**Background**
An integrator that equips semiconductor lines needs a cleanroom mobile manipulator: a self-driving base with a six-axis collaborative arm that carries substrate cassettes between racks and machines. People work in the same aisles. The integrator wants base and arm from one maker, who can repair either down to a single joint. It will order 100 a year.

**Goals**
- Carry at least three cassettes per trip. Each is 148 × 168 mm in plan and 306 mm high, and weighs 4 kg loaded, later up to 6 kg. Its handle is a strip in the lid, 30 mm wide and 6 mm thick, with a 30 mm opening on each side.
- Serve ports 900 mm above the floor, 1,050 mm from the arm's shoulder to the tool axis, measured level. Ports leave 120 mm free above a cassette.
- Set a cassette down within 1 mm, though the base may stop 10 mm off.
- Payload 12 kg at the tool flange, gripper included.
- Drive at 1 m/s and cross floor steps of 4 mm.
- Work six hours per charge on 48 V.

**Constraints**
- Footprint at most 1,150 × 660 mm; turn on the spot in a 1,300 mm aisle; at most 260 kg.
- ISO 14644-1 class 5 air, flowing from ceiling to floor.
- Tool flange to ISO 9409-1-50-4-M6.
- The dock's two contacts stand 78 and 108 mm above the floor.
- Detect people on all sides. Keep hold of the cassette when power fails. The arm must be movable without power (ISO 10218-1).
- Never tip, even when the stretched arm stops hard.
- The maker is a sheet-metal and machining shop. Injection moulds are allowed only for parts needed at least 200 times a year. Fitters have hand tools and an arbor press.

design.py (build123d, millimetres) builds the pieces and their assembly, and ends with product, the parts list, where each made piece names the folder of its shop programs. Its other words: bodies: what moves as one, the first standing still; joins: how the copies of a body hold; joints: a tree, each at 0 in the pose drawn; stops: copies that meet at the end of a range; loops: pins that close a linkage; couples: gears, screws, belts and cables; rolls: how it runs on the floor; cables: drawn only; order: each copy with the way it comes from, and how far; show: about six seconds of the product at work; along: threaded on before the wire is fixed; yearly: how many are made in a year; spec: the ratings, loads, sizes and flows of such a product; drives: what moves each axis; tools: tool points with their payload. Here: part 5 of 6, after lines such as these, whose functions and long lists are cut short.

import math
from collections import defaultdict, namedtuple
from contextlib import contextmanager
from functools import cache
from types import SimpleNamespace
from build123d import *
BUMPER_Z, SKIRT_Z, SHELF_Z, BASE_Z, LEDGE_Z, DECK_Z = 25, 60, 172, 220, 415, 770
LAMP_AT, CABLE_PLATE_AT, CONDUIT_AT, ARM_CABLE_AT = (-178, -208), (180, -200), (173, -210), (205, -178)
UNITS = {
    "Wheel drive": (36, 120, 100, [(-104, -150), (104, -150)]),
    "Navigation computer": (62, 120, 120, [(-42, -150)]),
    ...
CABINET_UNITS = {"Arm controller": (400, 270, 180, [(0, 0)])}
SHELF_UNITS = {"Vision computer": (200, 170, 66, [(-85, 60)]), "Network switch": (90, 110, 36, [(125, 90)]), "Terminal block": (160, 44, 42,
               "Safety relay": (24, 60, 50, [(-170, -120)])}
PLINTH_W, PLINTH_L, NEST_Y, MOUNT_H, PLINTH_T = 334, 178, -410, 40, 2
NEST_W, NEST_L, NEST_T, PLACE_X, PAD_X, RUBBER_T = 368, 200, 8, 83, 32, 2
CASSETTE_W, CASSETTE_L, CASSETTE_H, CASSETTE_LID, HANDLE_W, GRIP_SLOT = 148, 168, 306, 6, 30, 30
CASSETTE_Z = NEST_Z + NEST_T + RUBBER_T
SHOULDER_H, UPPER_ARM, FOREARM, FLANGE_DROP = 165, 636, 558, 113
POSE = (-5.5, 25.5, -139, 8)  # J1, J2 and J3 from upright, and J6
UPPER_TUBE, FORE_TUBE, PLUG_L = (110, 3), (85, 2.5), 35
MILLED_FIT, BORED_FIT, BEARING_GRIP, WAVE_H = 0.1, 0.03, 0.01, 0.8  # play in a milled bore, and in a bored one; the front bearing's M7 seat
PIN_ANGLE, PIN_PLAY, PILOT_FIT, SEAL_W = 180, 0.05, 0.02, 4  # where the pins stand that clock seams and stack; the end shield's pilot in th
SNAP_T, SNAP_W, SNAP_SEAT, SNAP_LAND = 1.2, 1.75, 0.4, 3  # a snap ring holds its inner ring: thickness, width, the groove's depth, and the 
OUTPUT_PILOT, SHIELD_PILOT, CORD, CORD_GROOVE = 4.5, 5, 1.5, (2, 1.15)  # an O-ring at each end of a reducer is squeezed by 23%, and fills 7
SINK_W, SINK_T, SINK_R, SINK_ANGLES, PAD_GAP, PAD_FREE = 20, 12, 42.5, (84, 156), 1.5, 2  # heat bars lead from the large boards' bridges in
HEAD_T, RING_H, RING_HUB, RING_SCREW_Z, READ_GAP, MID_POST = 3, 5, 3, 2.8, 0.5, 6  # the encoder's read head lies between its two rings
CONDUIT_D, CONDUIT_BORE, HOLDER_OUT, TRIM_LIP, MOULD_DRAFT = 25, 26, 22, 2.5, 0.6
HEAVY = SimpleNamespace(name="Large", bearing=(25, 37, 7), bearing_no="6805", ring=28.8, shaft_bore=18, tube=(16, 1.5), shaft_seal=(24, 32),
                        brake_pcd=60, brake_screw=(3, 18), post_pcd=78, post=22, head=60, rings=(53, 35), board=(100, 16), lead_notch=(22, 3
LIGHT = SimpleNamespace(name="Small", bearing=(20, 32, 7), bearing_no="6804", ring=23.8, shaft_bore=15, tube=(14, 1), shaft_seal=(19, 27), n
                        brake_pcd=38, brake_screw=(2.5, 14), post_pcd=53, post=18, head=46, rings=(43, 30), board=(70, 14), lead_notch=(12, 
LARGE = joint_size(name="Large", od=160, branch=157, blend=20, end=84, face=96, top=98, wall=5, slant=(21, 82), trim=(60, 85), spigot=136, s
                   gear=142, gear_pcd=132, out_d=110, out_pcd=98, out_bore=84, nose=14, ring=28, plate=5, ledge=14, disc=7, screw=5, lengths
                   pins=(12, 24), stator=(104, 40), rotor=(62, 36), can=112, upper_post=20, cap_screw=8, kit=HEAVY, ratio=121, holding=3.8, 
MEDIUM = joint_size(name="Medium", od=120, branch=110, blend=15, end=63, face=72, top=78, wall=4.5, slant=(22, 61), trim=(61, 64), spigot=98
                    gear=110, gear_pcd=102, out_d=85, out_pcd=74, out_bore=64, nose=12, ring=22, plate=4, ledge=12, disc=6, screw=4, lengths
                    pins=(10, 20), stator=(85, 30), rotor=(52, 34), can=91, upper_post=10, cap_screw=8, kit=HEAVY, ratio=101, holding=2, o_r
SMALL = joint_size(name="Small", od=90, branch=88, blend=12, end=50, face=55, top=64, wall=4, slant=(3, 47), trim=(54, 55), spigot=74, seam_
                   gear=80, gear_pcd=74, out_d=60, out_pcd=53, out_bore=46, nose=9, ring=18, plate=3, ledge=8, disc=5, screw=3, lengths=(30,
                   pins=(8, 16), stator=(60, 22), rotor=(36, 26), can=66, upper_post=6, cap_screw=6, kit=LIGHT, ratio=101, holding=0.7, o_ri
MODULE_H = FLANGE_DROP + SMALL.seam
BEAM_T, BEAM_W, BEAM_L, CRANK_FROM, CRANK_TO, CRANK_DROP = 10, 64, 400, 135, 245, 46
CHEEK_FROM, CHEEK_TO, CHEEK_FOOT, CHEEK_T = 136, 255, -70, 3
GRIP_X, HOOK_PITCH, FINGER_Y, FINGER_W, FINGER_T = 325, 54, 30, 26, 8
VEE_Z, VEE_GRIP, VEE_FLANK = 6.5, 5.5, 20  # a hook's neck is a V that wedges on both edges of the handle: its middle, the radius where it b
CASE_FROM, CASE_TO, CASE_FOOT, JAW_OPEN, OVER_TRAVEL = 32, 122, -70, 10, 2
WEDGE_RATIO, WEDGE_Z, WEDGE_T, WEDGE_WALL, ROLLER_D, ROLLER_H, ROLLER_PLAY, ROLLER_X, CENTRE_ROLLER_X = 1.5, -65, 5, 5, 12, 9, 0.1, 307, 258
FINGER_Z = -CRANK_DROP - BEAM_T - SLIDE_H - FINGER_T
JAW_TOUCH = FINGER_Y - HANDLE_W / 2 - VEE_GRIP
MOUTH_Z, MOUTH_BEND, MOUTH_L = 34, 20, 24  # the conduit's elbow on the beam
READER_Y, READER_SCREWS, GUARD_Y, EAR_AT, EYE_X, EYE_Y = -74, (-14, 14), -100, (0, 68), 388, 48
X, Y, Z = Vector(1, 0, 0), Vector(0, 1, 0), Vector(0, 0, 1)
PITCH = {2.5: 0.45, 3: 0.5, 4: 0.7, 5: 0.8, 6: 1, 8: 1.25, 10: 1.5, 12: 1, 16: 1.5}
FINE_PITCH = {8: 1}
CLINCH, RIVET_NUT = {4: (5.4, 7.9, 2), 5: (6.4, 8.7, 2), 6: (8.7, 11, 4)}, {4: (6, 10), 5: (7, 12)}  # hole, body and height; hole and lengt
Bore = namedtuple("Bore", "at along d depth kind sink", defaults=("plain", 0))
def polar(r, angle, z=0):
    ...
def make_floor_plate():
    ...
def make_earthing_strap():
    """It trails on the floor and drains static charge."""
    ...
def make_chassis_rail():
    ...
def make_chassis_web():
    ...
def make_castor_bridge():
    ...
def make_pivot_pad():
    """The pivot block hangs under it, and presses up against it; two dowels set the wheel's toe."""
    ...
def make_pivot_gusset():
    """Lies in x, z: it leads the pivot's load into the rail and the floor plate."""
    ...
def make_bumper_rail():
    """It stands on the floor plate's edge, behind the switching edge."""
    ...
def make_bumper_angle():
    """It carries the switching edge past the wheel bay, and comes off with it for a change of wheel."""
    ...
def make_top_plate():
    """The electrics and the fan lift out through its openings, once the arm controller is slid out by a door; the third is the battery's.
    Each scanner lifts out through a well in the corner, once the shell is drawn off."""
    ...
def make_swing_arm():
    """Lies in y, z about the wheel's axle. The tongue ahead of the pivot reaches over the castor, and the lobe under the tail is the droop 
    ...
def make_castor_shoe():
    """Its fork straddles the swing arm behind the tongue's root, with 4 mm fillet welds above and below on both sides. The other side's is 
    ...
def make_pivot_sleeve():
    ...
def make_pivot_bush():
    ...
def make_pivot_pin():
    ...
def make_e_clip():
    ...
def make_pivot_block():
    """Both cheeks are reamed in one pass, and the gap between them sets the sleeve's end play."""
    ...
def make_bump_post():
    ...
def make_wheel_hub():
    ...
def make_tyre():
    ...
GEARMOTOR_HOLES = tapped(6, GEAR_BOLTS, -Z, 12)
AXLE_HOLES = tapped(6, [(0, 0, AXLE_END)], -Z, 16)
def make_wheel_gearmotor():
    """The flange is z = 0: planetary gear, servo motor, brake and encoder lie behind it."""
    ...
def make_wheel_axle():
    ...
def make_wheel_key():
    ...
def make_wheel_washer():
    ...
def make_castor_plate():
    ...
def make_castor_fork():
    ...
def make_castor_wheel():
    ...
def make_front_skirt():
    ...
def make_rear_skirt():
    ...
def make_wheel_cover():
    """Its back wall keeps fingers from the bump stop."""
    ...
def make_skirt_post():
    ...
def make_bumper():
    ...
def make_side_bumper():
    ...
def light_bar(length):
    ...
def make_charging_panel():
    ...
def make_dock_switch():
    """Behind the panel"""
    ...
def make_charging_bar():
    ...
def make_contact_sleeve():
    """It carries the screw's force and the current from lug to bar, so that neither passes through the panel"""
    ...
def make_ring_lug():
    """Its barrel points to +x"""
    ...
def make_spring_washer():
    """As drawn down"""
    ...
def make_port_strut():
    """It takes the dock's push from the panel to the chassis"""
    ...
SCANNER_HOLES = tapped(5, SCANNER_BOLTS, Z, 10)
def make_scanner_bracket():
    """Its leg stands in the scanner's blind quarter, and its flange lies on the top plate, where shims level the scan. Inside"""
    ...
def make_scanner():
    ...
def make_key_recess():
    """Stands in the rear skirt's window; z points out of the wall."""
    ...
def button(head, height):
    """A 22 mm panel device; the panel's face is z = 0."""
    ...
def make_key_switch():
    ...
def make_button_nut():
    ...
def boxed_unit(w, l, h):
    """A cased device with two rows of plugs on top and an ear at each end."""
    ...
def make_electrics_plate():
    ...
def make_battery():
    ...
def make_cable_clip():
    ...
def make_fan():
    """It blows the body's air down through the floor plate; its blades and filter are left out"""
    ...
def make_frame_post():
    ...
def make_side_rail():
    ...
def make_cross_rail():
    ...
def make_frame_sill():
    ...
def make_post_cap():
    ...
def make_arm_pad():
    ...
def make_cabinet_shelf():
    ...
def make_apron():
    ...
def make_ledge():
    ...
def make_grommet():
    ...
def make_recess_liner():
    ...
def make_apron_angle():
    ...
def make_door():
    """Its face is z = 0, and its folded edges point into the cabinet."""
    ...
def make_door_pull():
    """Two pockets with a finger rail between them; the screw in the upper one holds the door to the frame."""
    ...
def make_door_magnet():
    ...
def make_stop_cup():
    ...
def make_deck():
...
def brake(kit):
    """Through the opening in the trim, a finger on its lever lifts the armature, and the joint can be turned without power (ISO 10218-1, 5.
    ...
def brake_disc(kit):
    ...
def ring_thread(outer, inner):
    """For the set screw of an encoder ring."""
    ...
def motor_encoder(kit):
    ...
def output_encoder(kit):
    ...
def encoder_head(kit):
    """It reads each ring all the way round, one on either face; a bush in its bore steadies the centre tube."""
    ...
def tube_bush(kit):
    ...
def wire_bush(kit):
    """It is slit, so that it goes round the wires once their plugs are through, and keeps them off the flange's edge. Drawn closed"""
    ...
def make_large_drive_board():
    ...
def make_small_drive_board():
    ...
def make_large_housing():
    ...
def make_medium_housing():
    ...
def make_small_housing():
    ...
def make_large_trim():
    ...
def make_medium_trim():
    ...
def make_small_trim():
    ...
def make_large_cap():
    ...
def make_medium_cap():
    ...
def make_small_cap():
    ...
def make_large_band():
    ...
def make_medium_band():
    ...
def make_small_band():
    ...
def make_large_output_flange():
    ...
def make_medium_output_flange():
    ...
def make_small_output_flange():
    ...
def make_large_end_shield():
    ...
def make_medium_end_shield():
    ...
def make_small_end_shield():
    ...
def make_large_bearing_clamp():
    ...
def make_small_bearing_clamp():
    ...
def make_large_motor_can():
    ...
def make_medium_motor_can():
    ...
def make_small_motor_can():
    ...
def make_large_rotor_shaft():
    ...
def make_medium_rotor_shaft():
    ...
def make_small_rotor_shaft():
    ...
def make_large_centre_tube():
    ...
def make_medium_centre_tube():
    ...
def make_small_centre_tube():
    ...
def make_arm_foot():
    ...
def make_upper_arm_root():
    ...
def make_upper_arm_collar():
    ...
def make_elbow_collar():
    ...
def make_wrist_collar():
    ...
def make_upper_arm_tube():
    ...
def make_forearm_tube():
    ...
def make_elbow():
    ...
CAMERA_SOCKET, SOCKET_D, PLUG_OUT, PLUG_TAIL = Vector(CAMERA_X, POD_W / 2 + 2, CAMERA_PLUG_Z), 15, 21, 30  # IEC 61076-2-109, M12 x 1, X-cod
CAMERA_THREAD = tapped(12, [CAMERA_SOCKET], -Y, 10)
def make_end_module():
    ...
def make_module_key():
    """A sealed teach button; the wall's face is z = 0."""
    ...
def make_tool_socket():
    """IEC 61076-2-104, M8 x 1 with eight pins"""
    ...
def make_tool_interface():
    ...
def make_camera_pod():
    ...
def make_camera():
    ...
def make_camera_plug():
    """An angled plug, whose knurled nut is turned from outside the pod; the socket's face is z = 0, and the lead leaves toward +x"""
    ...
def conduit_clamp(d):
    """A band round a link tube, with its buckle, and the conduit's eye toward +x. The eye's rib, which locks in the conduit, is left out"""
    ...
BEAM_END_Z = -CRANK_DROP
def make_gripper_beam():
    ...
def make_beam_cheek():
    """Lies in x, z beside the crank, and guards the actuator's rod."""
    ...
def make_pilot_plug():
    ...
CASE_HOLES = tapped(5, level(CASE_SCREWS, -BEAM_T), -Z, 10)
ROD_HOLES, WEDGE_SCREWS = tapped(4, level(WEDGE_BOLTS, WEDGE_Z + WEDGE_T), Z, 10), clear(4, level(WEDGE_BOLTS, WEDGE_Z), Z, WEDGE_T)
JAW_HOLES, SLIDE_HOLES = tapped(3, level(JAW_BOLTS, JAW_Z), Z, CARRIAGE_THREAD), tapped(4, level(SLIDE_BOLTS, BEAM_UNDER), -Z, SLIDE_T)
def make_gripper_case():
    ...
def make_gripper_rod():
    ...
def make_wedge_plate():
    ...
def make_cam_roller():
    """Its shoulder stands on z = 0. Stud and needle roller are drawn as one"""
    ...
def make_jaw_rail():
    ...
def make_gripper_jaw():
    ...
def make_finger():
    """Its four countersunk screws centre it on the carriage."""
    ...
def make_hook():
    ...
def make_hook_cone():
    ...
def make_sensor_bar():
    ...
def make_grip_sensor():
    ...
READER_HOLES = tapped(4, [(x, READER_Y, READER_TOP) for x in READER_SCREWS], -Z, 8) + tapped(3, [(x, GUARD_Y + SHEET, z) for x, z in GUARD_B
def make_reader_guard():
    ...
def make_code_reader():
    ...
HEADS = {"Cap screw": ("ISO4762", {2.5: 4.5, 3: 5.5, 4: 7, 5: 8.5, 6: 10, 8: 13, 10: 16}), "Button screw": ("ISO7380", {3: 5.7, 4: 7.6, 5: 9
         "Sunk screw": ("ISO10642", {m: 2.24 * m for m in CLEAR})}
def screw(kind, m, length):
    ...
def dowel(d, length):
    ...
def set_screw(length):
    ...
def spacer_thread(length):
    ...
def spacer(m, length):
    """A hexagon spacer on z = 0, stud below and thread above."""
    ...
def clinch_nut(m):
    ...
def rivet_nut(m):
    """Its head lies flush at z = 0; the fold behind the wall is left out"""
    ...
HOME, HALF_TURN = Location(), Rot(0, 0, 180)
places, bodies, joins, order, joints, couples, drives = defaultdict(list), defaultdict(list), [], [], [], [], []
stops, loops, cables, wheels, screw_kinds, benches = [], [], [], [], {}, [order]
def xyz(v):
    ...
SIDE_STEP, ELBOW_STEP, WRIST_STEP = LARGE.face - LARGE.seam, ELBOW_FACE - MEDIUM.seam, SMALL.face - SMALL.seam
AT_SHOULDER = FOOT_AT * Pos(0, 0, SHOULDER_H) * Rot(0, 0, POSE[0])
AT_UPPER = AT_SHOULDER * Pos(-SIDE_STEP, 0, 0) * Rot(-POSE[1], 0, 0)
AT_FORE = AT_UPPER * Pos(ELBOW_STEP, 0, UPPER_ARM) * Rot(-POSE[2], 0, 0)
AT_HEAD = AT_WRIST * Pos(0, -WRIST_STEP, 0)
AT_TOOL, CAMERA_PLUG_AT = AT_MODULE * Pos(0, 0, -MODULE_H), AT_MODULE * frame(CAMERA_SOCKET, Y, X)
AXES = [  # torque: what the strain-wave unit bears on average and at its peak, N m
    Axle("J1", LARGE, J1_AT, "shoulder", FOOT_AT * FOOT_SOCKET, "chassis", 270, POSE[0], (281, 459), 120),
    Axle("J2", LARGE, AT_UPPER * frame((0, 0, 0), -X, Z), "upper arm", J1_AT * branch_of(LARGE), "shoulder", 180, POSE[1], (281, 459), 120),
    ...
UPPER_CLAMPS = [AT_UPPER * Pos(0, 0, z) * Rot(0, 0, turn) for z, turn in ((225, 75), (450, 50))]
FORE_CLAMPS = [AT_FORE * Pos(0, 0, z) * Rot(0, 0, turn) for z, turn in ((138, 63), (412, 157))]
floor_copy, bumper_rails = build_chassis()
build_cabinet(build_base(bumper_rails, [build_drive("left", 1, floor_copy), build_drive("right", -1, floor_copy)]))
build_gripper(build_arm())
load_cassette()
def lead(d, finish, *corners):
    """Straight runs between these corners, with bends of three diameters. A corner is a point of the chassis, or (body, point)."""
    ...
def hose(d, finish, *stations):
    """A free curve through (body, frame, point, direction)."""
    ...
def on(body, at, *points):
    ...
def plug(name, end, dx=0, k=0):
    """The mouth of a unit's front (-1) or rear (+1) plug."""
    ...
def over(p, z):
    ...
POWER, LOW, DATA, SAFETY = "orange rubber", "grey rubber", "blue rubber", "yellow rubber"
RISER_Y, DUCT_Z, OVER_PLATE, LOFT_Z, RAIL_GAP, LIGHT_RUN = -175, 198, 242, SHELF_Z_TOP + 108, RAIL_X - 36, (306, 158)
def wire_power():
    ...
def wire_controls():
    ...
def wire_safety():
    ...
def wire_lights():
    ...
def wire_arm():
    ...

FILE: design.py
def wire_gripper():
    mouth, ear = Vector(*CONDUIT_AT, DECK_Z - 14), Vector(*EAR_AT, -18)
    upper, fore = ([(body, at, (tube[0] / 2 + HOLDER_OUT, 0, z), Z) for at in clamps for z in (-10, 10)]
                   for body, clamps, tube in (("upper arm", UPPER_CLAMPS, UPPER_TUBE), ("forearm", FORE_CLAMPS, FORE_TUBE)))
    socket = Vector(*EAR_AT, MOUTH_Z) - X * MOUTH_BEND
    hose(CONDUIT_D, "black rubber", ("chassis", HOME, mouth, Z), ("chassis", HOME, over(mouth, DECK_Z + 38), Z), ("chassis", HOME, (148, -140, 905), (-0.3, 1, 0.3)),
         ("chassis", HOME, (112, 40, 868), (-0.35, 1, -0.1)), ("shoulder", AT_SHOULDER, (-10, 160, -70), (-1, 0.2, 0.2)), ("upper arm", AT_UPPER, (50, 118, 90), (-0.45, -0.3, 1)), *upper,
         ("upper arm", AT_UPPER, (84, 77, 542), (1.1, 0.3, 1)), ("upper arm", AT_UPPER, (176, 62, 610), (0.75, -0.7, 0.55)), ("forearm", AT_FORE, (69, 23, 24), (-0.4, 0.9, 0.8)), *fore[:2],
         ("forearm", AT_FORE, polar(72, 110, 275), (-0.42, -0.15, 1)), *fore[2:],
         ("wrist 2", AT_HEAD, (33, 80, 103), (-0.6, -1, 0.8)), ("wrist 2", AT_HEAD, (-25, -4, 137), (-1, -0.7, 0)), ("wrist 2", AT_HEAD, (-92, -37, 101), (-1, -0.05, -1)),
         ("wrist 2", AT_HEAD, (-147, 9, 11), (0, 0.6, -1)), ("hand", AT_TOOL, socket - X * MOUTH_L, X), ("hand", AT_TOOL, socket, X))
    conduit = cables[-1]["through"][1:] + [["hand", xyz(point(AT_TOOL, over(ear, MOUTH_Z - MOUTH_BEND))), xyz(heading(AT_TOOL, -Z))]]
    camera = CAMERA_SOCKET + Vector(PLUG_TAIL, PLUG_OUT, MODULE_H)
    for k, (finish, start, ends) in enumerate(((LOW, plug("Safety relay", 1), [over(ear, -34), (0, 10, -34), (CASE_FROM, 10, -34)]),
                                               (DATA, plug("Vision computer", -1, 30), [over(ear, -44), (-16, 40, -44), (-16, READER_Y + 20, -44)]),
                                               (DATA, plug("Vision computer", -1, 45), [over(ear, camera.Z), camera + X * 10, camera]))):
        z = LOFT_Z - 20 + 6 * k
        lead(5, finish, start, over(start, z), over(mouth, z), mouth)
        lead(5, finish, *on("hand", AT_TOOL, ear, *ends))
        at_hand = cables.pop()["through"]
        cables[-1]["through"] += conduit + at_hand  # all three are drawn on the conduit's centre line
    for s in (-1, 1):
        side, beside = s * BEAM_W / 2, s * (BEAM_W / 2 + CHEEK_T + 4)
        lead(4, LOW, *on("hand", AT_TOOL, (CASE_TO - 16, side, -17), (CASE_TO - 16, side + s * 14, -17), (CRANK_FROM + 10, beside, -17), (CRANK_TO, beside, BEAM_END_Z - 6),
                         (EYE_X - 80, beside, BEAM_END_Z - 6), (EYE_X - 45, s * EYE_Y, BEAM_END_Z + 7), (EYE_X - 8.5, s * EYE_Y, BEAM_END_Z + 7)))


for wiring in (wire_power, wire_controls, wire_safety, wire_lights, wire_arm, wire_gripper):
    wiring()


def thread_list(holes, male=False):
    return [{"male": male, "d": h.d, "pitch": (FINE_PITCH if h.kind == "fine" else PITCH).get(h.d, 1.5), "from": xyz(h.at), "to": xyz(h.at + h.along * h.depth)} for h in holes]


def panel_thread(d, z0, z1, male=True, kind="tap"):
    return thread_list([Bore(Z * z0, Z if z1 > z0 else -Z, d, abs(z1 - z0), kind)], male)


def bought(name, finish, grams=None, threads=None, **more):
    return {"bought": name, "finish": finish, **({"grams": grams} if grams else {}), **({"threads": threads} if threads else {}), **more}


WHITE, GREY, BLACK, BRIGHT, STEEL = "#f1f0ea paint", "#55575b paint", "#17181a paint", "aluminium", "steel"
ALU, SHEET_ALU, MILD, CAST_ALU, ACETAL = "aluminium 6061-T6", "aluminium 5052-H32", "mild steel S235", "aluminium A356", "acetal (POM)"
MADE = {
    (MILD, BLACK): ["Floor plate", "Chassis rail", "Chassis web", "Castor bridge", "Pivot gusset", "Pivot pad", "Bumper rail", "Top plate", "Scanner bracket"],
    (MILD, GREY): ["Frame post", "Side rail", "Cross rail", "Frame sill", "Post cap", "Arm pad"],
    (MILD, "zinc steel"): ["Swing arm", "Castor shoe", "Apron angle", "Screen clamp"],
    ("steel C45", "zinc steel"): ["Pivot sleeve", "Pivot pin"],
    ("stainless spring steel 301", "chrome"): ["Large band", "Small band"],
    ("stainless spring steel 301", BLACK): ["Large dark band", "Medium band", "Small dark band"],
    ("aluminium 6063-T6", BRIGHT): ["Bumper angle", "Heat bar"],
    ("steel DC01", WHITE): ["Apron", "Ledge", "Recess liner", "Door"],
    ("ABS", WHITE): ["Front skirt", "Rear skirt"],
    ("TPU", "#2b2b2b plastic"): ["Tyre"],
    ("TPU", "yellow plastic"): ["Lever plug"],
    ("rubber EPDM", "black rubber"): ["Nest pad"],
    ("copper", "nickel"): ["Charging bar", "Contact sleeve"],
    (ACETAL, "black plastic"): ["Charging panel"],
    (ACETAL, "white plastic"): ["Nest guide", "Back guide"],
    ("PA12", "black plastic"): ["Key recess", "Stop cup"],
    ("PA12", "#d9dadc paint"): ["Camera pod", "Large trim", "Medium trim", "Small trim"],
    ("PA12", "#4a4c50 paint"): ["Medium cap"],
    ("PC-ABS", "black plastic"): ["Door pull"],
    ("PC-ABS", "#4a4c50 paint"): ["Large cap", "Small cap"],
    (SHEET_ALU, BLACK): ["Wheel cover", "Nest plinth", "Cable plate"],
    (SHEET_ALU, "#dcdcd6 paint"): ["Deck", "Reader guard"],
    (SHEET_ALU, BRIGHT): ["Electrics plate", "Cabinet shelf", "Nest tray", "Gripper beam", "Beam cheek", "Sensor bar", "Large bearing clamp", "Small bearing clamp"],
    (CAST_ALU, GREY): [f"{s.name} housing" for s in (LARGE, MEDIUM, SMALL)],
    (CAST_ALU, "#c4c6c9 paint"): ["Elbow"],
    (ALU, "#74777c paint"): ["Upper arm tube", "Forearm tube"],
    (ALU, GREY): ["Upper arm root", "Upper arm collar", "Elbow collar", "Wrist collar"],
    (ALU, BRIGHT): ["Pivot block", "Bump post", "Wheel hub", "Skirt post", "Port strut", "Arm plate", "Arm foot", "End module", "Pilot plug", "Finger"]
    + [f"{s.name} {part}" for s in (LARGE, MEDIUM, SMALL) for part in ("output flange", "end shield", "motor can")] + ["Large centre tube", "Medium centre tube"],
    ("stainless steel 304", "stainless steel"): ["Small centre tube"],
    ("stainless steel 303", "stainless steel"): ["Hook", "Hook cone"],
    ("alloy steel 42CrMo4", "blackened steel"): [f"{s.name} rotor shaft" for s in (LARGE, MEDIUM, SMALL)],
    ("alloy steel 42CrMo4", "nickel"): ["Wedge plate"],
    ("FR4", "green"): ["Large drive board", "Small drive board"],
}
GEARMOTOR, CASTOR = "servo gearmotor 48 V 400 W with brake and encoder, planetary 20:1", "swivel castor 75 x 28, antistatic polyurethane, 100 kg"
GRIPPER, GUIDE = "guided electric actuator with ball screw, 24 V 30 W, 200 N, with brake, controller and two sensor inputs", "miniature ball guide size 12, 120 mm, tapped rail, two carriages"
CASSETTE, LAMP = "substrate cassette, 40 slots, loaded", "dome signal lamp 24 V 2 W"
pieces = {name: {"folder": name.lower().replace(" ", "_"), "material": material, "finish": finish, **({"flexible": True} if name.endswith("band") else {})}
          for (material, finish), names in MADE.items() for name in names}
# Every screw into metal is set with medium thread-locking compound; the joints' screw rings carry torque by friction and need their class
GRADES = {"Cap screw": ("12.9", "nickel"), "Sunk screw": ("10.9", "nickel"), "Button screw": ("A2-70", "stainless steel")}
pieces |= {name: {"bought": f"{HEADS[kind][0]} M{m}x{length} {GRADES[kind][0]}", "finish": GRADES[kind][1]} for name, (kind, m, length) in screw_kinds.items()}
pieces |= {f"Clinch nut M{m}": {"bought": f"CLINCH M{m}"} for m in CLINCH}
pieces |= {f"Rivet nut M{m}": bought(f"blind rivet nut M{m} x {length}, countersunk head", "zinc steel", threads=panel_thread(m, 0, -length, False)) for m, (d, length) in RIVET_NUT.items()}
pieces |= {f"Dowel {size}": {"bought": f"ISO2338 {size}"} for size in ("8x12", "8x20", "6x12", "5x12", "5x24", "4x10", "4x20", "3x8", "3x16")}
pieces |= {f"O-ring {d}x{CORD}": {"bought": f"ORING {d}x{CORD}", "finish": "black rubber", "material": "rubber NBR"} for s in (LARGE, MEDIUM, SMALL) for d in s.o_rings}
pieces |= {f"Set screw M3x{length}": {"bought": f"ISO4026 M3x{length}"} for length in (3, 12)}
pieces |= {f"Spacer M{m}x{length}": bought(f"hexagon spacer M{m} x {length}, male-female", "brass", threads=panel_thread(m, 0, -6) + panel_thread(m, length, length - spacer_thread(length), False))
           for m, length in ((4, 10), (3, 6), (3, 10), (3, 18), (3, 20), (3, 22))}
pieces |= {
    "Castor plate": bought(CASTOR, "zinc steel", 250), "Castor fork": bought(CASTOR, "zinc steel", 260), "Castor wheel": bought(CASTOR, "dark grey plastic", 220),
    "Wheel gearmotor": bought(GEARMOTOR, "black paint", 3700, thread_list(GEARMOTOR_HOLES)), "Wheel axle": bought(GEARMOTOR, STEEL, 300, thread_list(AXLE_HOLES)),
    "Wheel key": bought("parallel key DIN 6885 6x6x25", STEEL), "Wheel washer": bought("shaft end washer 6.6 x 28 x 3", STEEL),
    "Pivot bush": bought("wrapped plain bush 16 x 18 x 15, PTFE lined", "bronze"), "E-clip": {"bought": "DIN6799 12"},
    "Sensor nut": {"bought": "ISO4035 M12x1", "finish": "stainless steel"},
    "Gap pad": bought(f"thermal gap pad {SINK_W} x {SINK_T} x {PAD_FREE}, 6 W/mK, soft, adhesive on one face", "#c98fa0 plastic", 1, material="silicone"),
    "Cable clip": bought("P-clip for 12 mm cable, nylon", "black plastic", 2),
    "Earthing strap": bought("antistatic earthing strap 20 x 2, conductive rubber", "black rubber", 6, material="rubber EPDM"),
    "Battery": bought("LiFePO4 battery 48 V 70 Ah, 3580 Wh, 100 A peak, with BMS on CAN, protection and thermistor", "#24476e paint", 31000),
    "Wheel drive": bought("servo drive 48 V, 30 A peak, with safe stop, safe torque off, brake output and brake release input", "dark grey paint", 600),
    "Navigation computer": bought("navigation computer 24 V 30 W with inertial sensor, four Ethernet ports, two CAN buses and digital I/O", BRIGHT, 1100),
    "Converter": bought("DC/DC converter 48 V to 24 V, 300 W, with remote on/off", BRIGHT, 700),
    "Safety controller": bought("two-channel safety controller with Ethernet, 24 V 6 W", "yellow plastic", 450),
    "Contactor": bought("DC contactor 48 V 100 A, coil 24 V", "black plastic", 200),
    "Fuse block": bought("fuse block 58 V, eight ways, with 80 A main fuse", "black plastic", 250),
    "Precharge unit": bought("precharge relay with resistor, 48 V, 22 ohms, coil 24 V", "black plastic", 60),
    "Safety relay": bought("safety relay 24 V, two guided contacts of 6 A", "yellow plastic", 150),
    "Dock switch": bought("coded RFID safety switch 24 V 1 W, two channels, range 25 mm", "yellow plastic", 50),
    "Ring lug": bought("ring lug DIN 46234 5-6, tinned copper", "tin", 2), "Spring washer": bought("conical spring washer DIN 6796 5", STEEL),
    "Arm controller": bought("robot arm controller, DC input 48 V, 300 W typical, 1500 W peak, logic input 24 V, with brake chopper, output breaker and encoder battery", "light grey paint", 13500),
    "Vision computer": bought("fanless vision computer with three Gigabit Ethernet ports, power over Ethernet and digital I/O, 24 V 40 W", BRIGHT, 2400),
    "Network switch": bought("Ethernet switch with dual-band wireless client 24 V 8 W", "dark grey paint", 400),
    "Terminal block": bought("terminal block 24 V", "grey plastic", 300),
    "Fan": bought("filter fan 120 x 38, 24 V 6 W", "black plastic", 300),
    "Scanner": bought("safety laser scanner 270 degrees, with safe outputs and scan data by Ethernet, 24 V 4 W", "#101114 plastic", 670, thread_list(SCANNER_HOLES)),
    "Bumper": bought("switching edge 35 x 14, EPDM, 1.01 m, with plug-in ends", "black rubber", 441, material="rubber EPDM"),
    "Side bumper": bought("switching edge 35 x 14, EPDM, 0.58 m, with plug-in ends", "black rubber", 235, material="rubber EPDM"),
    "End light": bought("LED light bar 230 mm, 24 V 3 W", "#8feaf0 plastic", 40), "Side light": bought("LED light bar 90 mm, 24 V 1 W", "#8feaf0 plastic", 15),
    "Stop button": bought("emergency stop button 22 mm, two NC contacts", "red plastic", 60, panel_thread(22, 0, -12)),
    "Power button": bought("push button 22 mm, one NO contact", "dark grey plastic", 40, panel_thread(22, 0, -12)),
    "Key switch": bought("key switch 22 mm: run, reset, brake release", "dark grey plastic", 60, panel_thread(22, 0, -12)),
    "Button nut": bought("panel nut M22 x 1.5", "black plastic", 4, panel_thread(22, 0, -5, False)),
    "Door magnet": bought("pot magnet 20 mm with M4 stud", STEEL, 40, panel_thread(4, 0, -10)),
    "Screen": bought("touch panel 8 inch, 24 V 7 W", "#15171b plastic", 550, thread_list(SCREEN_HOLES)),
    "Lamp foot": bought(LAMP, "grey plastic", 50, panel_thread(22, 0, -18)), "Lamp dome": bought(LAMP, "#f4fff8 plastic", 25),
    "Cable gland": {"bought": "GLAND M16"}, "Grommet": bought("grommet for a 12 mm hole and a 4 mm cable", "black rubber", material="rubber EPDM"),
    "Conduit gland": bought("conduit fitting M32 for 25 mm corrugated conduit", "black plastic", 25, panel_thread(32, 0, -18)),
    "Conduit elbow": bought("conduit fitting M32, 90 degrees, for 25 mm corrugated conduit", "black plastic", 40, panel_thread(32, 0, -18)),
    "Conduit nut": bought("lock nut M32 x 1.5", "black plastic", 6, panel_thread(32, 0, -6, False)),
    "Upper arm clamp": bought("ribbed conduit holder with band clip for 110 mm tube", "black plastic", 70),
    "Forearm clamp": bought("ribbed conduit holder with band clip for 85 mm tube", "black plastic", 60),
    "Nest mount": bought("vibration mount 30 x 40, M6 both ends", "black rubber", 55, thread_list(MOUNT_HOLES)),
    "Nest sensor": bought("capacitive sensor M12 x 1, 4 mm, 24 V", "stainless steel", 20, panel_thread(12, 0, -30)),
    "Grip sensor": bought("optical presence sensor M12 x 1 with side lead, 24 V", "stainless steel", 20, panel_thread(12, 4, -20)),
    "Module key": bought("sealed push button M8 x 1", "dark grey plastic", 4, panel_thread(8, 0, -11, kind="fine")),
    "Tool socket": bought("panel socket M8 x 1, eight pins", "nickel", 6, panel_thread(8, 0, -11, kind="fine")),
    "Tool interface": bought("tool I/O module 48 V 2 W, with converter for a 24 V 1.5 A tool supply, and CAN with 120 ohm terminator", "green plastic", 30),
    "Camera": bought("5 MP Gigabit Ethernet camera with ring light and M12 socket, power over Ethernet 48 V 4 W", "black plastic", 110, thread_list(CAMERA_THREAD)),
    "Camera plug": bought("angled plug M12 x 1, X-coded, moulded on its lead", "black plastic", 20, panel_thread(12, 0, -8)),
    "Code reader": bought("code reader camera 24 V 3 W", "dark grey paint", 170, thread_list(READER_HOLES)),
    "Gripper case": bought(GRIPPER, "#8b8e93 paint", 700, thread_list(CASE_HOLES)), "Gripper rod": bought(GRIPPER, STEEL, 120, thread_list(ROD_HOLES)),
    "Jaw rail": bought(GUIDE, "stainless steel", 78, thread_list(SLIDE_HOLES)), "Gripper jaw": bought(GUIDE, "stainless steel", 34, thread_list(JAW_HOLES)),
    "Cam roller": bought(f"sealed cam follower {ROLLER_D} x {ROLLER_H - 1}, stud M4", "stainless steel", 8, panel_thread(4, 0, -7)),
    "Cassette": bought(CASSETTE, "#141414 plastic", 1500, prop=True), "Cassette tie": bought(CASSETTE, "stainless steel", 85, prop=True),
    "Substrate": bought(CASSETTE, "#8a4526 plastic", 45, prop=True),
}
for kit, preload, (head_g, motor_ring_g, output_ring_g) in ((HEAVY, 80, (18, 24, 5)), (LIGHT, 50, (10, 15, 4))):
    (large, small), tube = kit.rings, kit.tube[0]
    ball_bearing = "sealed ball bearing {}, {} x {} x {}, clearance C3".format(kit.bearing_no, *kit.bearing)  # the press fits of its rings take up the normal clearance
    pieces |= {f"Bearing {kit.bearing_no} inner": bought(ball_bearing, STEEL), f"Bearing {kit.bearing_no} outer": bought(ball_bearing, STEEL),
               f"{kit.name} wave spring": bought(f"wave spring washer for bearing {kit.bearing_no}, 2.5 free, {preload} N at {WAVE_H}", "blackened steel"),
               f"{kit.name} snap ring": bought(f"flat-wire snap ring for a {kit.bearing[0]} mm shaft, {SNAP_T} x {SNAP_W}", "blackened steel", flexible=True),
               f"{kit.name} encoder head": bought(f"read head of a dual inductive absolute encoder, {kit.head} mm, 20 bit, multi-turn with battery input, 3.3 V", "green plastic", head_g),
               f"{kit.name} motor encoder": bought(f"inductive scale ring for motor encoder, {large} mm", BRIGHT, motor_ring_g, thread_list(ring_thread(large / 2, flat_at(kit)))),
               f"{kit.name} output encoder": bought(f"inductive scale ring for output encoder, {small} mm", BRIGHT, output_ring_g, thread_list(ring_thread(tube / 2 + RING_HUB, tube / 2))),
               f"{kit.name} wire bush": bought(f"slit cable bush for a {tube - 2 * kit.tube[1]:g} mm hole, nylon", "black plastic", 1),
               f"{kit.name} tube bush": bought(f"polymer plain bush {tube} x {tube + 2} x {HEAD_T}", "yellow plastic", 1)}
    pieces |= {f"{kit.name} {name}": bought(f"rotary shaft seal {d} x {outer} x {SEAL_W}, NBR", "black rubber", material="rubber NBR")
               for name, (d, outer) in (("shaft seal", kit.shaft_seal), ("nose seal", kit.nose_seal))}
# Each brake holds as much as its reducer bears at its peak, 1.6 times what the stretched and loaded arm asks. At full speed the motors' own voltage is 38 V
for s, size, torque, amps, watts, (ring_g, output_g, wave_g, stator_g, rotor_g, brake_g) in ((LARGE, 32, 3.7, (20, 30), 10, (1500, 900, 550, 950, 330, 330)),
                                                                                             (MEDIUM, 25, 2, (14, 20), 8, (700, 400, 240, 520, 170, 330)),
                                                                                             (SMALL, 17, 0.75, (5, 7), 5, (240, 130, 75, 170, 55, 110))):
    gear = f"strain wave reducer, hollow, size {size}, {s.ratio - 1}:1, with crossed-roller bearing"
    motor = f"frameless motor {s.stator[0]} x {s.stator[1]}, 48 V, {torque} N m at {amps[0]} A, {amps[1]} A peak"
    holding = f"spring-applied brake with hand release lever, 48 V {watts} W, {s.holding} N m, {s.kit.brake[0]} x {s.kit.brake[1]}"
    pieces |= {f"{s.name} gear ring": bought(gear, STEEL, ring_g), f"{s.name} gear output": bought(gear, STEEL, output_g, thread_list(gear_output_holes(s))),
               f"{s.name} wave generator": bought(gear, STEEL, wave_g), f"{s.name} stator": bought(motor, "copper", stator_g), f"{s.name} rotor": bought(motor, "nickel", rotor_g),
               f"{s.name} brake": bought(holding, "zinc steel", brake_g), f"{s.name} brake disc": bought(holding, STEEL, brake_g // 8),
               f"{s.name} output seal": bought(f"rotary shaft seal {s.out_d} x {s.gear}, NBR", "black rubber", material="rubber NBR")}

def reach(x, y, z, turn):
    """The joint values that put the tool flange there, face down, with the gripper pointing that way."""
    beside = SIDE_STEP - ELBOW_STEP + WRIST_STEP
    ahead = math.sqrt(x * x + y * y - beside ** 2)
    q1 = (math.degrees(math.atan2(y, x) - math.atan2(-ahead, -beside)) + 180) % 360 - 180
    out, up = ahead - WRIST_STEP, z + FLANGE_DROP - point(AT_SHOULDER).Z
    span = math.hypot(out, up)
    q2 = math.degrees(math.acos((UPPER_ARM ** 2 + span ** 2 - FOREARM ** 2) / (2 * UPPER_ARM * span)) - math.atan2(out, up))
    q3 = math.degrees(math.acos((UPPER_ARM ** 2 + FOREARM ** 2 - span ** 2) / (2 * UPPER_ARM * FOREARM))) - 180
    moves = q1 - POSE[0], q2 - POSE[1], q3 - POSE[2], q2 + q3 - POSE[1] - POSE[2], 0, turn - q1 - POSE[3]
    return {j.name: round(q, 3) for j, q in zip(AXES, moves)}


def over_nest(lift, **more):
    """The hooks' necks stand so far above the handle of the cassette in its nest."""
    return reach(PLACE_X, NEST_Y - GRIP_X, CASSETTE_Z + CASSETTE_H - CASSETTE_LID / 2 + VEE_Z - FINGER_Z + lift, 90) | more


def carry(lifts):
    return [{"move": over_nest(lift) | {"cassette lift": lift}, "seconds": 0.12, "steady": True} for lift in lifts]


SHOW = ([{"move": {"roll": 400}, "seconds": 1.2}, {"move": over_nest(260, J5=35), "seconds": 1.4}, {"move": over_nest(40), "seconds": 0.8}, {"move": over_nest(0), "seconds": 0.3},
         {"move": {"wedge": -WEDGE_RATIO * JAW_TOUCH}, "seconds": 0.3}] + carry(range(30, 241, 30)) + carry(range(210, -1, -30))
        + [{"move": {"wedge": 0}, "seconds": 0.3}, {"move": over_nest(40), "seconds": 0.2}, {"move": over_nest(260), "seconds": 0.4}, {"move": {j.name: 0 for j in AXES}, "seconds": 1.2}])


def copies(name, shape):
    return [at * shape for at in places[name]]


if __name__ == "__main__":
    assembly = Compound(children=[
        *copies("Floor plate", make_floor_plate()),  # Floor plate
        *copies("Chassis rail", make_chassis_rail()),  # Chassis rail
        *copies("Chassis web", make_chassis_web()),  # Chassis web
        *copies("Castor bridge", make_castor_bridge()),  # Castor bridge
        *copies("Pivot gusset", make_pivot_gusset()),  # Pivot gusset
        *copies("Pivot pad", make_pivot_pad()),  # Pivot pad
        *copies("Bumper rail", make_bumper_rail()),  # Bumper rail
        *copies("Clinch nut M6", clinch_nut(6)),  # Clinch nut M6
        *copies("Earthing strap", make_earthing_strap()),  # Earthing strap
        *copies("Pivot block", make_pivot_block()),  # Pivot block
        *copies("Swing arm", make_swing_arm()),  # Swing arm
        *copies("Castor shoe", make_castor_shoe()),  # Castor shoe
        *copies("Pivot sleeve", make_pivot_sleeve()),  # Pivot sleeve
        *copies("Pivot bush", make_pivot_bush()),  # Pivot bush
        *copies("Wheel gearmotor", make_wheel_gearmotor()),  # Wheel gearmotor
        *copies("Wheel axle", make_wheel_axle()),  # Wheel axle
        *copies("Wheel key", make_wheel_key()),  # Wheel key
        *copies("Wheel hub", make_wheel_hub()),  # Wheel hub
        *copies("Tyre", make_tyre()),  # Tyre
        *copies("Wheel washer", make_wheel_washer()),  # Wheel washer
        *copies("Pivot pin", make_pivot_pin()),  # Pivot pin
        *copies("E-clip", make_e_clip()),  # E-clip
        *copies("Castor plate", make_castor_plate()),  # Castor plate
        *copies("Castor fork", make_castor_fork()),  # Castor fork
        *copies("Castor wheel", make_castor_wheel()),  # Castor wheel
        *copies("Port strut", make_port_strut()),  # Port strut
        *copies("Charging panel", make_charging_panel()),  # Charging panel
        *copies("Dock switch", make_dock_switch()),  # Dock switch
        *copies("Charging bar", make_charging_bar()),  # Charging bar
        *copies("Contact sleeve", make_contact_sleeve()),  # Contact sleeve
        *copies("Ring lug", make_ring_lug()),  # Ring lug
        *copies("Spring washer", make_spring_washer()),  # Spring washer
        *copies("Skirt post", make_skirt_post()),  # Skirt post
        *copies("Scanner bracket", make_scanner_bracket()),  # Scanner bracket
        *copies("Scanner", make_scanner()),  # Scanner
        *copies("Spacer M4x10", spacer(4, 10)),  # Spacer M4x10
        *copies("Electrics plate", make_electrics_plate()),  # Electrics plate
        *copies("Clinch nut M4", clinch_nut(4)),  # Clinch nut M4
        *copies("Wheel drive", boxed_unit(*UNITS["Wheel drive"][:3])),  # Wheel drive
        *copies("Navigation computer", boxed_unit(*UNITS["Navigation computer"][:3])),  # Navigation computer
        *copies("Converter", boxed_unit(*UNITS["Converter"][:3])),  # Converter
        *copies("Safety controller", boxed_unit(*UNITS["Safety controller"][:3])),  # Safety controller
        *copies("Contactor", boxed_unit(*UNITS["Contactor"][:3])),  # Contactor
        *copies("Fuse block", boxed_unit(*UNITS["Fuse block"][:3])),  # Fuse block
        *copies("Precharge unit", boxed_unit(*UNITS["Precharge unit"][:3])),  # Precharge unit
        *copies("Fan", make_fan()),  # Fan
        *copies("Bumper", make_bumper()),  # Bumper
        *copies("Bumper angle", make_bumper_angle()),  # Bumper angle
        *copies("Side bumper", make_side_bumper()),  # Side bumper
        *copies("Front skirt", make_front_skirt()),  # Front skirt
        *copies("Rear skirt", make_rear_skirt()),  # Rear skirt
        *copies("Wheel cover", make_wheel_cover()),  # Wheel cover
        *copies("Key recess", make_key_recess()),  # Key recess
        *copies("Power button", button(26, 11)),  # Power button
        *copies("Button nut", make_button_nut()),  # Button nut
        *copies("Stop button", button(30, 17)),  # Stop button
        *copies("Key switch", make_key_switch()),  # Key switch
        *copies("End light", light_bar(230)),  # End light
        *copies("Side light", light_bar(90)),  # Side light
        *copies("Top plate", make_top_plate()),  # Top plate
        *copies("Bump post", make_bump_post()),  # Bump post
        *copies("Arm controller", boxed_unit(*CABINET_UNITS["Arm controller"][:3])),  # Arm controller
        *copies("Cable clip", make_cable_clip()),  # Cable clip
        *copies("Dowel 8x12", dowel(8, 12)),  # Dowel 8x12
        *copies("Apron angle", make_apron_angle()),  # Apron angle
        *copies("Cross rail", make_cross_rail()),  # Cross rail
        *copies("Arm pad", make_arm_pad()),  # Arm pad
        *copies("Side rail", make_side_rail()),  # Side rail
        *copies("Frame post", make_frame_post()),  # Frame post
        *copies("Frame sill", make_frame_sill()),  # Frame sill
        *copies("Post cap", make_post_cap()),  # Post cap
        *copies("Rivet nut M4", rivet_nut(4)),  # Rivet nut M4
        *copies("Rivet nut M5", rivet_nut(5)),  # Rivet nut M5
        *copies("Cabinet shelf", make_cabinet_shelf()),  # Cabinet shelf
        *copies("Vision computer", boxed_unit(*SHELF_UNITS["Vision computer"][:3])),  # Vision computer
        *copies("Network switch", boxed_unit(*SHELF_UNITS["Network switch"][:3])),  # Network switch
        *copies("Terminal block", boxed_unit(*SHELF_UNITS["Terminal block"][:3])),  # Terminal block
        *copies("Safety relay", boxed_unit(*SHELF_UNITS["Safety relay"][:3])),  # Safety relay
        *copies("Conduit gland", make_conduit_gland()),  # Conduit gland
        *copies("Conduit nut", make_conduit_nut()),  # Conduit nut
        *copies("Battery", make_battery()),  # Battery
        *copies("Apron", make_apron()),  # Apron
        *copies("Ledge", make_ledge()),  # Ledge
        *copies("Recess liner", make_recess_liner()),  # Recess liner
        *copies("Clinch nut M5", clinch_nut(5)),  # Clinch nut M5
        *copies("Grommet", make_grommet()),  # Grommet
        *copies("Stop cup", make_stop_cup()),  # Stop cup
        *copies("Nest tray", make_nest_tray()),  # Nest tray
        *copies("Nest guide", make_nest_guide()),  # Nest guide
        *copies("Back guide", make_back_guide()),  # Back guide
        *copies("Nest sensor", make_nest_sensor()),  # Nest sensor
        *copies("Sensor nut", make_sensor_nut()),  # Sensor nut
        *copies("Nest pad", make_nest_pad()),  # Nest pad
        *copies("Nest plinth", make_nest_plinth()),  # Nest plinth
        *copies("Nest mount", make_nest_mount()),  # Nest mount
        *copies("Deck", make_deck()),  # Deck
        *copies("Screen", make_screen()),  # Screen
        *copies("Screen clamp", make_screen_clamp()),  # Screen clamp
        *copies("Lamp foot", make_lamp_foot()),  # Lamp foot
        *copies("Lamp dome", make_lamp_dome()),  # Lamp dome
        *copies("Cable plate", make_cable_plate()),  # Cable plate
        *copies("Cable gland", make_cable_gland()),  # Cable gland
        *copies("Door magnet", make_door_magnet()),  # Door magnet
        *copies("Door", make_door()),  # Door
        *copies("Door pull", make_door_pull()),  # Door pull
        *copies("Arm plate", make_arm_plate()),  # Arm plate
        *copies("Dowel 8x20", dowel(8, 20)),  # Dowel 8x20
        *copies("Arm foot", make_arm_foot()),  # Arm foot
        *copies("Large housing", make_large_housing()),  # Large housing
        *copies("Dowel 5x24", dowel(5, 24)),  # Dowel 5x24
        *copies("Large motor can", make_large_motor_can()),  # Large motor can
        *copies("Large stator", stator(LARGE)),  # Large stator
        *copies("Large wave spring", wave_spring(HEAVY)),  # Large wave spring
        *copies("Large rotor shaft", make_large_rotor_shaft()),  # Large rotor shaft
        *copies("Large rotor", rotor(LARGE)),  # Large rotor
        *copies("Bearing 6805 inner", bearing_inner(HEAVY)),  # Bearing 6805 inner
        *copies("Bearing 6805 outer", bearing_outer(HEAVY)),  # Bearing 6805 outer
        *copies("Large end shield", make_large_end_shield()),  # Large end shield
        *copies("Large bearing clamp", make_large_bearing_clamp()),  # Large bearing clamp
        *copies("Large snap ring", snap_ring(HEAVY)),  # Large snap ring
        *copies("O-ring 112x1.5", o_ring(LARGE.o_rings[1])),  # O-ring 112x1.5
        *copies("Large shaft seal", lip_seal(HEAVY.shaft_seal)),  # Large shaft seal
        *copies("Large gear ring", gear_ring(LARGE)),  # Large gear ring
        *copies("Large gear output", gear_output(LARGE)),  # Large gear output
        *copies("Large wave generator", wave_generator(LARGE)),  # Large wave generator
        *copies("Large output seal", output_seal(LARGE)),  # Large output seal
        *copies("Dowel 5x12", dowel(5, 12)),  # Dowel 5x12
        *copies("Large output flange", make_large_output_flange()),  # Large output flange
        *copies("O-ring 81x1.5", o_ring(LARGE.o_rings[0])),  # O-ring 81x1.5
        *copies("Large nose seal", lip_seal(HEAVY.nose_seal)),  # Large nose seal
        *copies("Large centre tube", make_large_centre_tube()),  # Large centre tube
        *copies("Large wire bush", wire_bush(HEAVY)),  # Large wire bush
        *copies("Large brake", brake(HEAVY)),  # Large brake
        *copies("Large brake disc", brake_disc(HEAVY)),  # Large brake disc
        *copies("Large motor encoder", motor_encoder(HEAVY)),  # Large motor encoder
        *copies("Set screw M3x12", set_screw(12)),  # Set screw M3x12
        *copies("Spacer M3x22", spacer(3, 22)),  # Spacer M3x22
        *copies("Large encoder head", encoder_head(HEAVY)),  # Large encoder head
        *copies("Large tube bush", tube_bush(HEAVY)),  # Large tube bush
        *copies("Large output encoder", output_encoder(HEAVY)),  # Large output encoder
        *copies("Set screw M3x3", set_screw(3)),  # Set screw M3x3
        *copies("Spacer M3x6", spacer(3, 6)),  # Spacer M3x6
        *copies("Heat bar", make_heat_bar()),  # Heat bar
        *copies("Gap pad", make_gap_pad()),  # Gap pad
        *copies("Large drive board", make_large_drive_board()),  # Large drive board
        *copies("Spacer M3x20", spacer(3, 20)),  # Spacer M3x20
        *copies("Large band", make_large_band()),  # Large band
        *copies("Upper arm tube", make_upper_arm_tube()),  # Upper arm tube
        *copies("Upper arm clamp", conduit_clamp(UPPER_TUBE[0])),  # Upper arm clamp
        *copies("Upper arm root", make_upper_arm_root()),  # Upper arm root
        *copies("Dowel 4x10", dowel(4, 10)),  # Dowel 4x10
        *copies("Upper arm collar", make_upper_arm_collar()),  # Upper arm collar
        *copies("Large dark band", make_large_band()),  # Large dark band
        *copies("Medium housing", make_medium_housing()),  # Medium housing
        *copies("Dowel 4x20", dowel(4, 20)),  # Dowel 4x20
        *copies("Medium motor can", make_medium_motor_can()),  # Medium motor can
        *copies("Medium stator", stator(MEDIUM)),  # Medium stator
        *copies("Medium rotor shaft", make_medium_rotor_shaft()),  # Medium rotor shaft
        *copies("Medium rotor", rotor(MEDIUM)),  # Medium rotor
        *copies("Medium end shield", make_medium_end_shield()),  # Medium end shield
        *copies("O-ring 87x1.5", o_ring(MEDIUM.o_rings[1])),  # O-ring 87x1.5
        *copies("Medium gear ring", gear_ring(MEDIUM)),  # Medium gear ring
        *copies("Medium gear output", gear_output(MEDIUM)),  # Medium gear output
        *copies("Medium wave generator", wave_generator(MEDIUM)),  # Medium wave generator
        *copies("Medium output seal", output_seal(MEDIUM)),  # Medium output seal
        *copies("Medium output flange", make_medium_output_flange()),  # Medium output flange
        *copies("O-ring 61x1.5", o_ring(MEDIUM.o_rings[0])),  # O-ring 61x1.5
        *copies("Medium centre tube", make_medium_centre_tube()),  # Medium centre tube
        *copies("Medium brake", brake(HEAVY)),  # Medium brake
        *copies("Medium brake disc", brake_disc(HEAVY)),  # Medium brake disc
        *copies("Spacer M3x10", spacer(3, 10)),  # Spacer M3x10
        *copies("Medium band", make_medium_band()),  # Medium band
        *copies("Elbow", make_elbow()),  # Elbow
        *copies("Forearm tube", make_forearm_tube()),  # Forearm tube
        *copies("Forearm clamp", conduit_clamp(FORE_TUBE[0])),  # Forearm clamp
        *copies("Elbow collar", make_elbow_collar()),  # Elbow collar
        *copies("Wrist collar", make_wrist_collar()),  # Wrist collar
        *copies("Dowel 3x8", dowel(3, 8)),  # Dowel 3x8
        *copies("Small housing", make_small_housing()),  # Small housing
        *copies("Dowel 3x16", dowel(3, 16)),  # Dowel 3x16
        *copies("Small motor can", make_small_motor_can()),  # Small motor can
        *copies("Small stator", stator(SMALL)),  # Small stator
        *copies("Small wave spring", wave_spring(LIGHT)),  # Small wave spring
        *copies("Small rotor shaft", make_small_rotor_shaft()),  # Small rotor shaft
        *copies("Small rotor", rotor(SMALL)),  # Small rotor
        *copies("Bearing 6804 inner", bearing_inner(LIGHT)),  # Bearing 6804 inner
        *copies("Bearing 6804 outer", bearing_outer(LIGHT)),  # Bearing 6804 outer
        *copies("Small end shield", make_small_end_shield()),  # Small end shield
        *copies("Small bearing clamp", make_small_bearing_clamp()),  # Small bearing clamp
        *copies("Small snap ring", snap_ring(LIGHT)),  # Small snap ring
        *copies("O-ring 62x1.5", o_ring(SMALL.o_rings[1])),  # O-ring 62x1.5
        *copies("Small shaft seal", lip_seal(LIGHT.shaft_seal)),  # Small shaft seal
        *copies("Small gear ring", gear_ring(SMALL)),  # Small gear ring
        *copies("Small gear output", gear_output(SMALL)),  # Small gear output
        *copies("Small wave generator", wave_generator(SMALL)),  # Small wave generator
        *copies("Small output seal", output_seal(SMALL)),  # Small output seal
        *copies("Small output flange", make_small_output_flange()),  # Small output flange
        *copies("O-ring 43x1.5", o_ring(SMALL.o_rings[0])),  # O-ring 43x1.5
        *copies("Small nose seal", lip_seal(LIGHT.nose_seal)),  # Small nose seal
        *copies("Small centre tube", make_small_centre_tube()),  # Small centre tube
        *copies("Small wire bush", wire_bush(LIGHT)),  # Small wire bush
        *copies("Small brake", brake(LIGHT)),  # Small brake
        *copies("Small brake disc", brake_disc(LIGHT)),  # Small brake disc
        *copies("Small motor encoder", motor_encoder(LIGHT)),  # Small motor encoder
        *copies("Spacer M3x18", spacer(3, 18)),  # Spacer M3x18
        *copies("Small encoder head", encoder_head(LIGHT)),  # Small encoder head
        *copies("Small tube bush", tube_bush(LIGHT)),  # Small tube bush
        *copies("Small output encoder", output_encoder(LIGHT)),  # Small output encoder
        *copies("Small drive board", make_small_drive_board()),  # Small drive board
        *copies("Small dark band", make_small_band()),  # Small dark band
        *copies("Small band", make_small_band()),  # Small band
        *copies("End module", make_end_module()),  # End module
        *copies("Tool interface", make_tool_interface()),  # Tool interface
        *copies("Module key", make_module_key()),  # Module key
        *copies("Tool socket", make_tool_socket()),  # Tool socket
        *copies("Camera pod", make_camera_pod()),  # Camera pod
        *copies("Camera", make_camera()),  # Camera
        *copies("Camera plug", make_camera_plug()),  # Camera plug
        *copies("Large trim", make_large_trim()),  # Large trim
        *copies("Large cap", make_large_cap()),  # Large cap
        *copies("Medium trim", make_medium_trim()),  # Medium trim
        *copies("Medium cap", make_medium_cap()),  # Medium cap
        *copies("Small trim", make_small_trim()),  # Small trim
        *copies("Small cap", make_small_cap()),  # Small cap
        *copies("Lever plug", make_lever_plug()),  # Lever plug
        *copies("Dowel 6x12", dowel(6, 12)),  # Dowel 6x12
        *copies("Gripper beam", make_gripper_beam()),  # Gripper beam
        *copies("Pilot plug", make_pilot_plug()),  # Pilot plug
        *copies("Conduit elbow", make_conduit_elbow()),  # Conduit elbow
        *copies("Gripper case", make_gripper_case()),  # Gripper case
        *copies("Gripper rod", make_gripper_rod()),  # Gripper rod
        *copies("Jaw rail", make_jaw_rail()),  # Jaw rail
        *copies("Gripper jaw", make_gripper_jaw()),  # Gripper jaw
        *copies("Cam roller", make_cam_roller()),  # Cam roller
        *copies("Wedge plate", make_wedge_plate()),  # Wedge plate
        *copies("Finger", make_finger()),  # Finger
        *copies("Hook cone", make_hook_cone()),  # Hook cone
        *copies("Hook", make_hook()),  # Hook
        *copies("Beam cheek", make_beam_cheek()),  # Beam cheek
        *copies("Reader guard", make_reader_guard()),  # Reader guard
        *copies("Code reader", make_code_reader()),  # Code reader
        *copies("Sensor bar", make_sensor_bar()),  # Sensor bar
        *copies("Grip sensor", make_grip_sensor()),  # Grip sensor
        *copies("Cassette", make_cassette()),  # Cassette
        *copies("Cassette tie", make_cassette_tie()),  # Cassette tie
        *copies("Substrate", make_substrate()),  # Substrate
        *copies("Button screw M5x8", screw(*screw_kinds["Button screw M5x8"])),  # Button screw M5x8
        *copies("Cap screw M6x22", screw(*screw_kinds["Cap screw M6x22"])),  # Cap screw M6x22
        *copies("Cap screw M6x16", screw(*screw_kinds["Cap screw M6x16"])),  # Cap screw M6x16
        *copies("Cap screw M6x20", screw(*screw_kinds["Cap screw M6x20"])),  # Cap screw M6x20
        *copies("Cap screw M8x12", screw(*screw_kinds["Cap screw M8x12"])),  # Cap screw M8x12
        *copies("Button screw M5x12", screw(*screw_kinds["Button screw M5x12"])),  # Button screw M5x12
        *copies("Cap screw M3x20", screw(*screw_kinds["Cap screw M3x20"])),  # Cap screw M3x20
        *copies("Cap screw M5x22", screw(*screw_kinds["Cap screw M5x22"])),  # Cap screw M5x22
        *copies("Sunk screw M5x16", screw(*screw_kinds["Sunk screw M5x16"])),  # Sunk screw M5x16
        *copies("Button screw M4x8", screw(*screw_kinds["Button screw M4x8"])),  # Button screw M4x8
        *copies("Cap screw M4x10", screw(*screw_kinds["Cap screw M4x10"])),  # Cap screw M4x10
        *copies("Cap screw M4x45", screw(*screw_kinds["Cap screw M4x45"])),  # Cap screw M4x45
        *copies("Cap screw M4x8", screw(*screw_kinds["Cap screw M4x8"])),  # Cap screw M4x8
        *copies("Sunk screw M6x16", screw(*screw_kinds["Sunk screw M6x16"])),  # Sunk screw M6x16
        *copies("Cap screw M4x6", screw(*screw_kinds["Cap screw M4x6"])),  # Cap screw M4x6
        *copies("Cap screw M6x12", screw(*screw_kinds["Cap screw M6x12"])),  # Cap screw M6x12
        *copies("Button screw M4x12", screw(*screw_kinds["Button screw M4x12"])),  # Button screw M4x12
        *copies("Cap screw M6x10", screw(*screw_kinds["Cap screw M6x10"])),  # Cap screw M6x10
        *copies("Sunk screw M5x12", screw(*screw_kinds["Sunk screw M5x12"])),  # Sunk screw M5x12
        *copies("Cap screw M5x10", screw(*screw_kinds["Cap screw M5x10"])),  # Cap screw M5x10
        *copies("Sunk screw M4x16", screw(*screw_kinds["Sunk screw M4x16"])),  # Sunk screw M4x16
        *copies("Sunk screw M6x20", screw(*screw_kinds["Sunk screw M6x20"])),  # Sunk screw M6x20
        *copies("Button screw M6x12", screw(*screw_kinds["Button screw M6x12"])),  # Button screw M6x12
        *copies("Cap screw M5x8", screw(*screw_kinds["Cap screw M5x8"])),  # Cap screw M5x8
        *copies("Button screw M5x16", screw(*screw_kinds["Button screw M5x16"])),  # Button screw M5x16
        *copies("Cap screw M8x25", screw(*screw_kinds["Cap screw M8x25"])),  # Cap screw M8x25
        *copies("Cap screw M8x30", screw(*screw_kinds["Cap screw M8x30"])),  # Cap screw M8x30
        *copies("Sunk screw M3x8", screw(*screw_kinds["Sunk screw M3x8"])),  # Sunk screw M3x8
        *copies("Cap screw M5x50", screw(*screw_kinds["Cap screw M5x50"])),  # Cap screw M5x50
        *copies("Cap screw M5x16", screw(*screw_kinds["Cap screw M5x16"])),  # Cap screw M5x16
        *copies("Cap screw M3x18", screw(*screw_kinds["Cap screw M3x18"])),  # Cap screw M3x18
        *copies("Sunk screw M3x35", screw(*screw_kinds["Sunk screw M3x35"])),  # Sunk screw M3x35
        *copies("Sunk screw M5x20", screw(*screw_kinds["Sunk screw M5x20"])),  # Sunk screw M5x20
        *copies("Cap screw M4x40", screw(*screw_kinds["Cap screw M4x40"])),  # Cap screw M4x40
        *copies("Cap screw M4x14", screw(*screw_kinds["Cap screw M4x14"])),  # Cap screw M4x14
        *copies("Sunk screw M4x12", screw(*screw_kinds["Sunk screw M4x12"])),  # Sunk screw M4x12
        *copies("Cap screw M3x30", screw(*screw_kinds["Cap screw M3x30"])),  # Cap screw M3x30
        *copies("Cap screw M3x10", screw(*screw_kinds["Cap screw M3x10"])),  # Cap screw M3x10
        *copies("Cap screw M2.5x14", screw(*screw_kinds["Cap screw M2.5x14"])),  # Cap screw M2.5x14
        *copies("Sunk screw M3x12", screw(*screw_kinds["Sunk screw M3x12"])),  # Sunk screw M3x12
        *copies("Button screw M3x8", screw(*screw_kinds["Button screw M3x8"])),  # Button screw M3x8
        *copies("Button screw M3x6", screw(*screw_kinds["Button screw M3x6"])),  # Button screw M3x6
        *copies("Button screw M5x18", screw(*screw_kinds["Button screw M5x18"])),  # Button screw M5x18
        *copies("Cap screw M4x12", screw(*screw_kinds["Cap screw M4x12"])),  # Cap screw M4x12
        *copies("Sunk screw M3x10", screw(*screw_kinds["Sunk screw M3x10"])),  # Sunk screw M3x10
        *copies("Sunk screw M4x22", screw(*screw_kinds["Sunk screw M4x22"])),  # Sunk screw M4x22
        *copies("Button screw M3x10", screw(*screw_kinds["Button screw M3x10"])),  # Button screw M3x10
        *copies("Button screw M4x18", screw(*screw_kinds["Button screw M4x18"])),  # Button screw M4x18
    ])

product = {
    "name": "Cleanroom mobile manipulator with six-axis collaborative arm",
    "yearly": 100,
    "pieces": pieces,
    "bodies": dict(bodies),
    "joins": joins,
    "joints": joints,
    "stops": stops,
    "loops": loops,
    "couples": couples,
    "drives": drives,
    # 12 kg, less the gripper. The arm's load diagram leaves 7 kg of it on the hooks, far off the flange; a loaded cassette weighs 3.8
    "tools": [{"on": "End module-1", "at": xyz(point(AT_TOOL)), "payload_kg": 10}],
    "rolls": {"along": [0, -1, 0], "wheels": wheels},
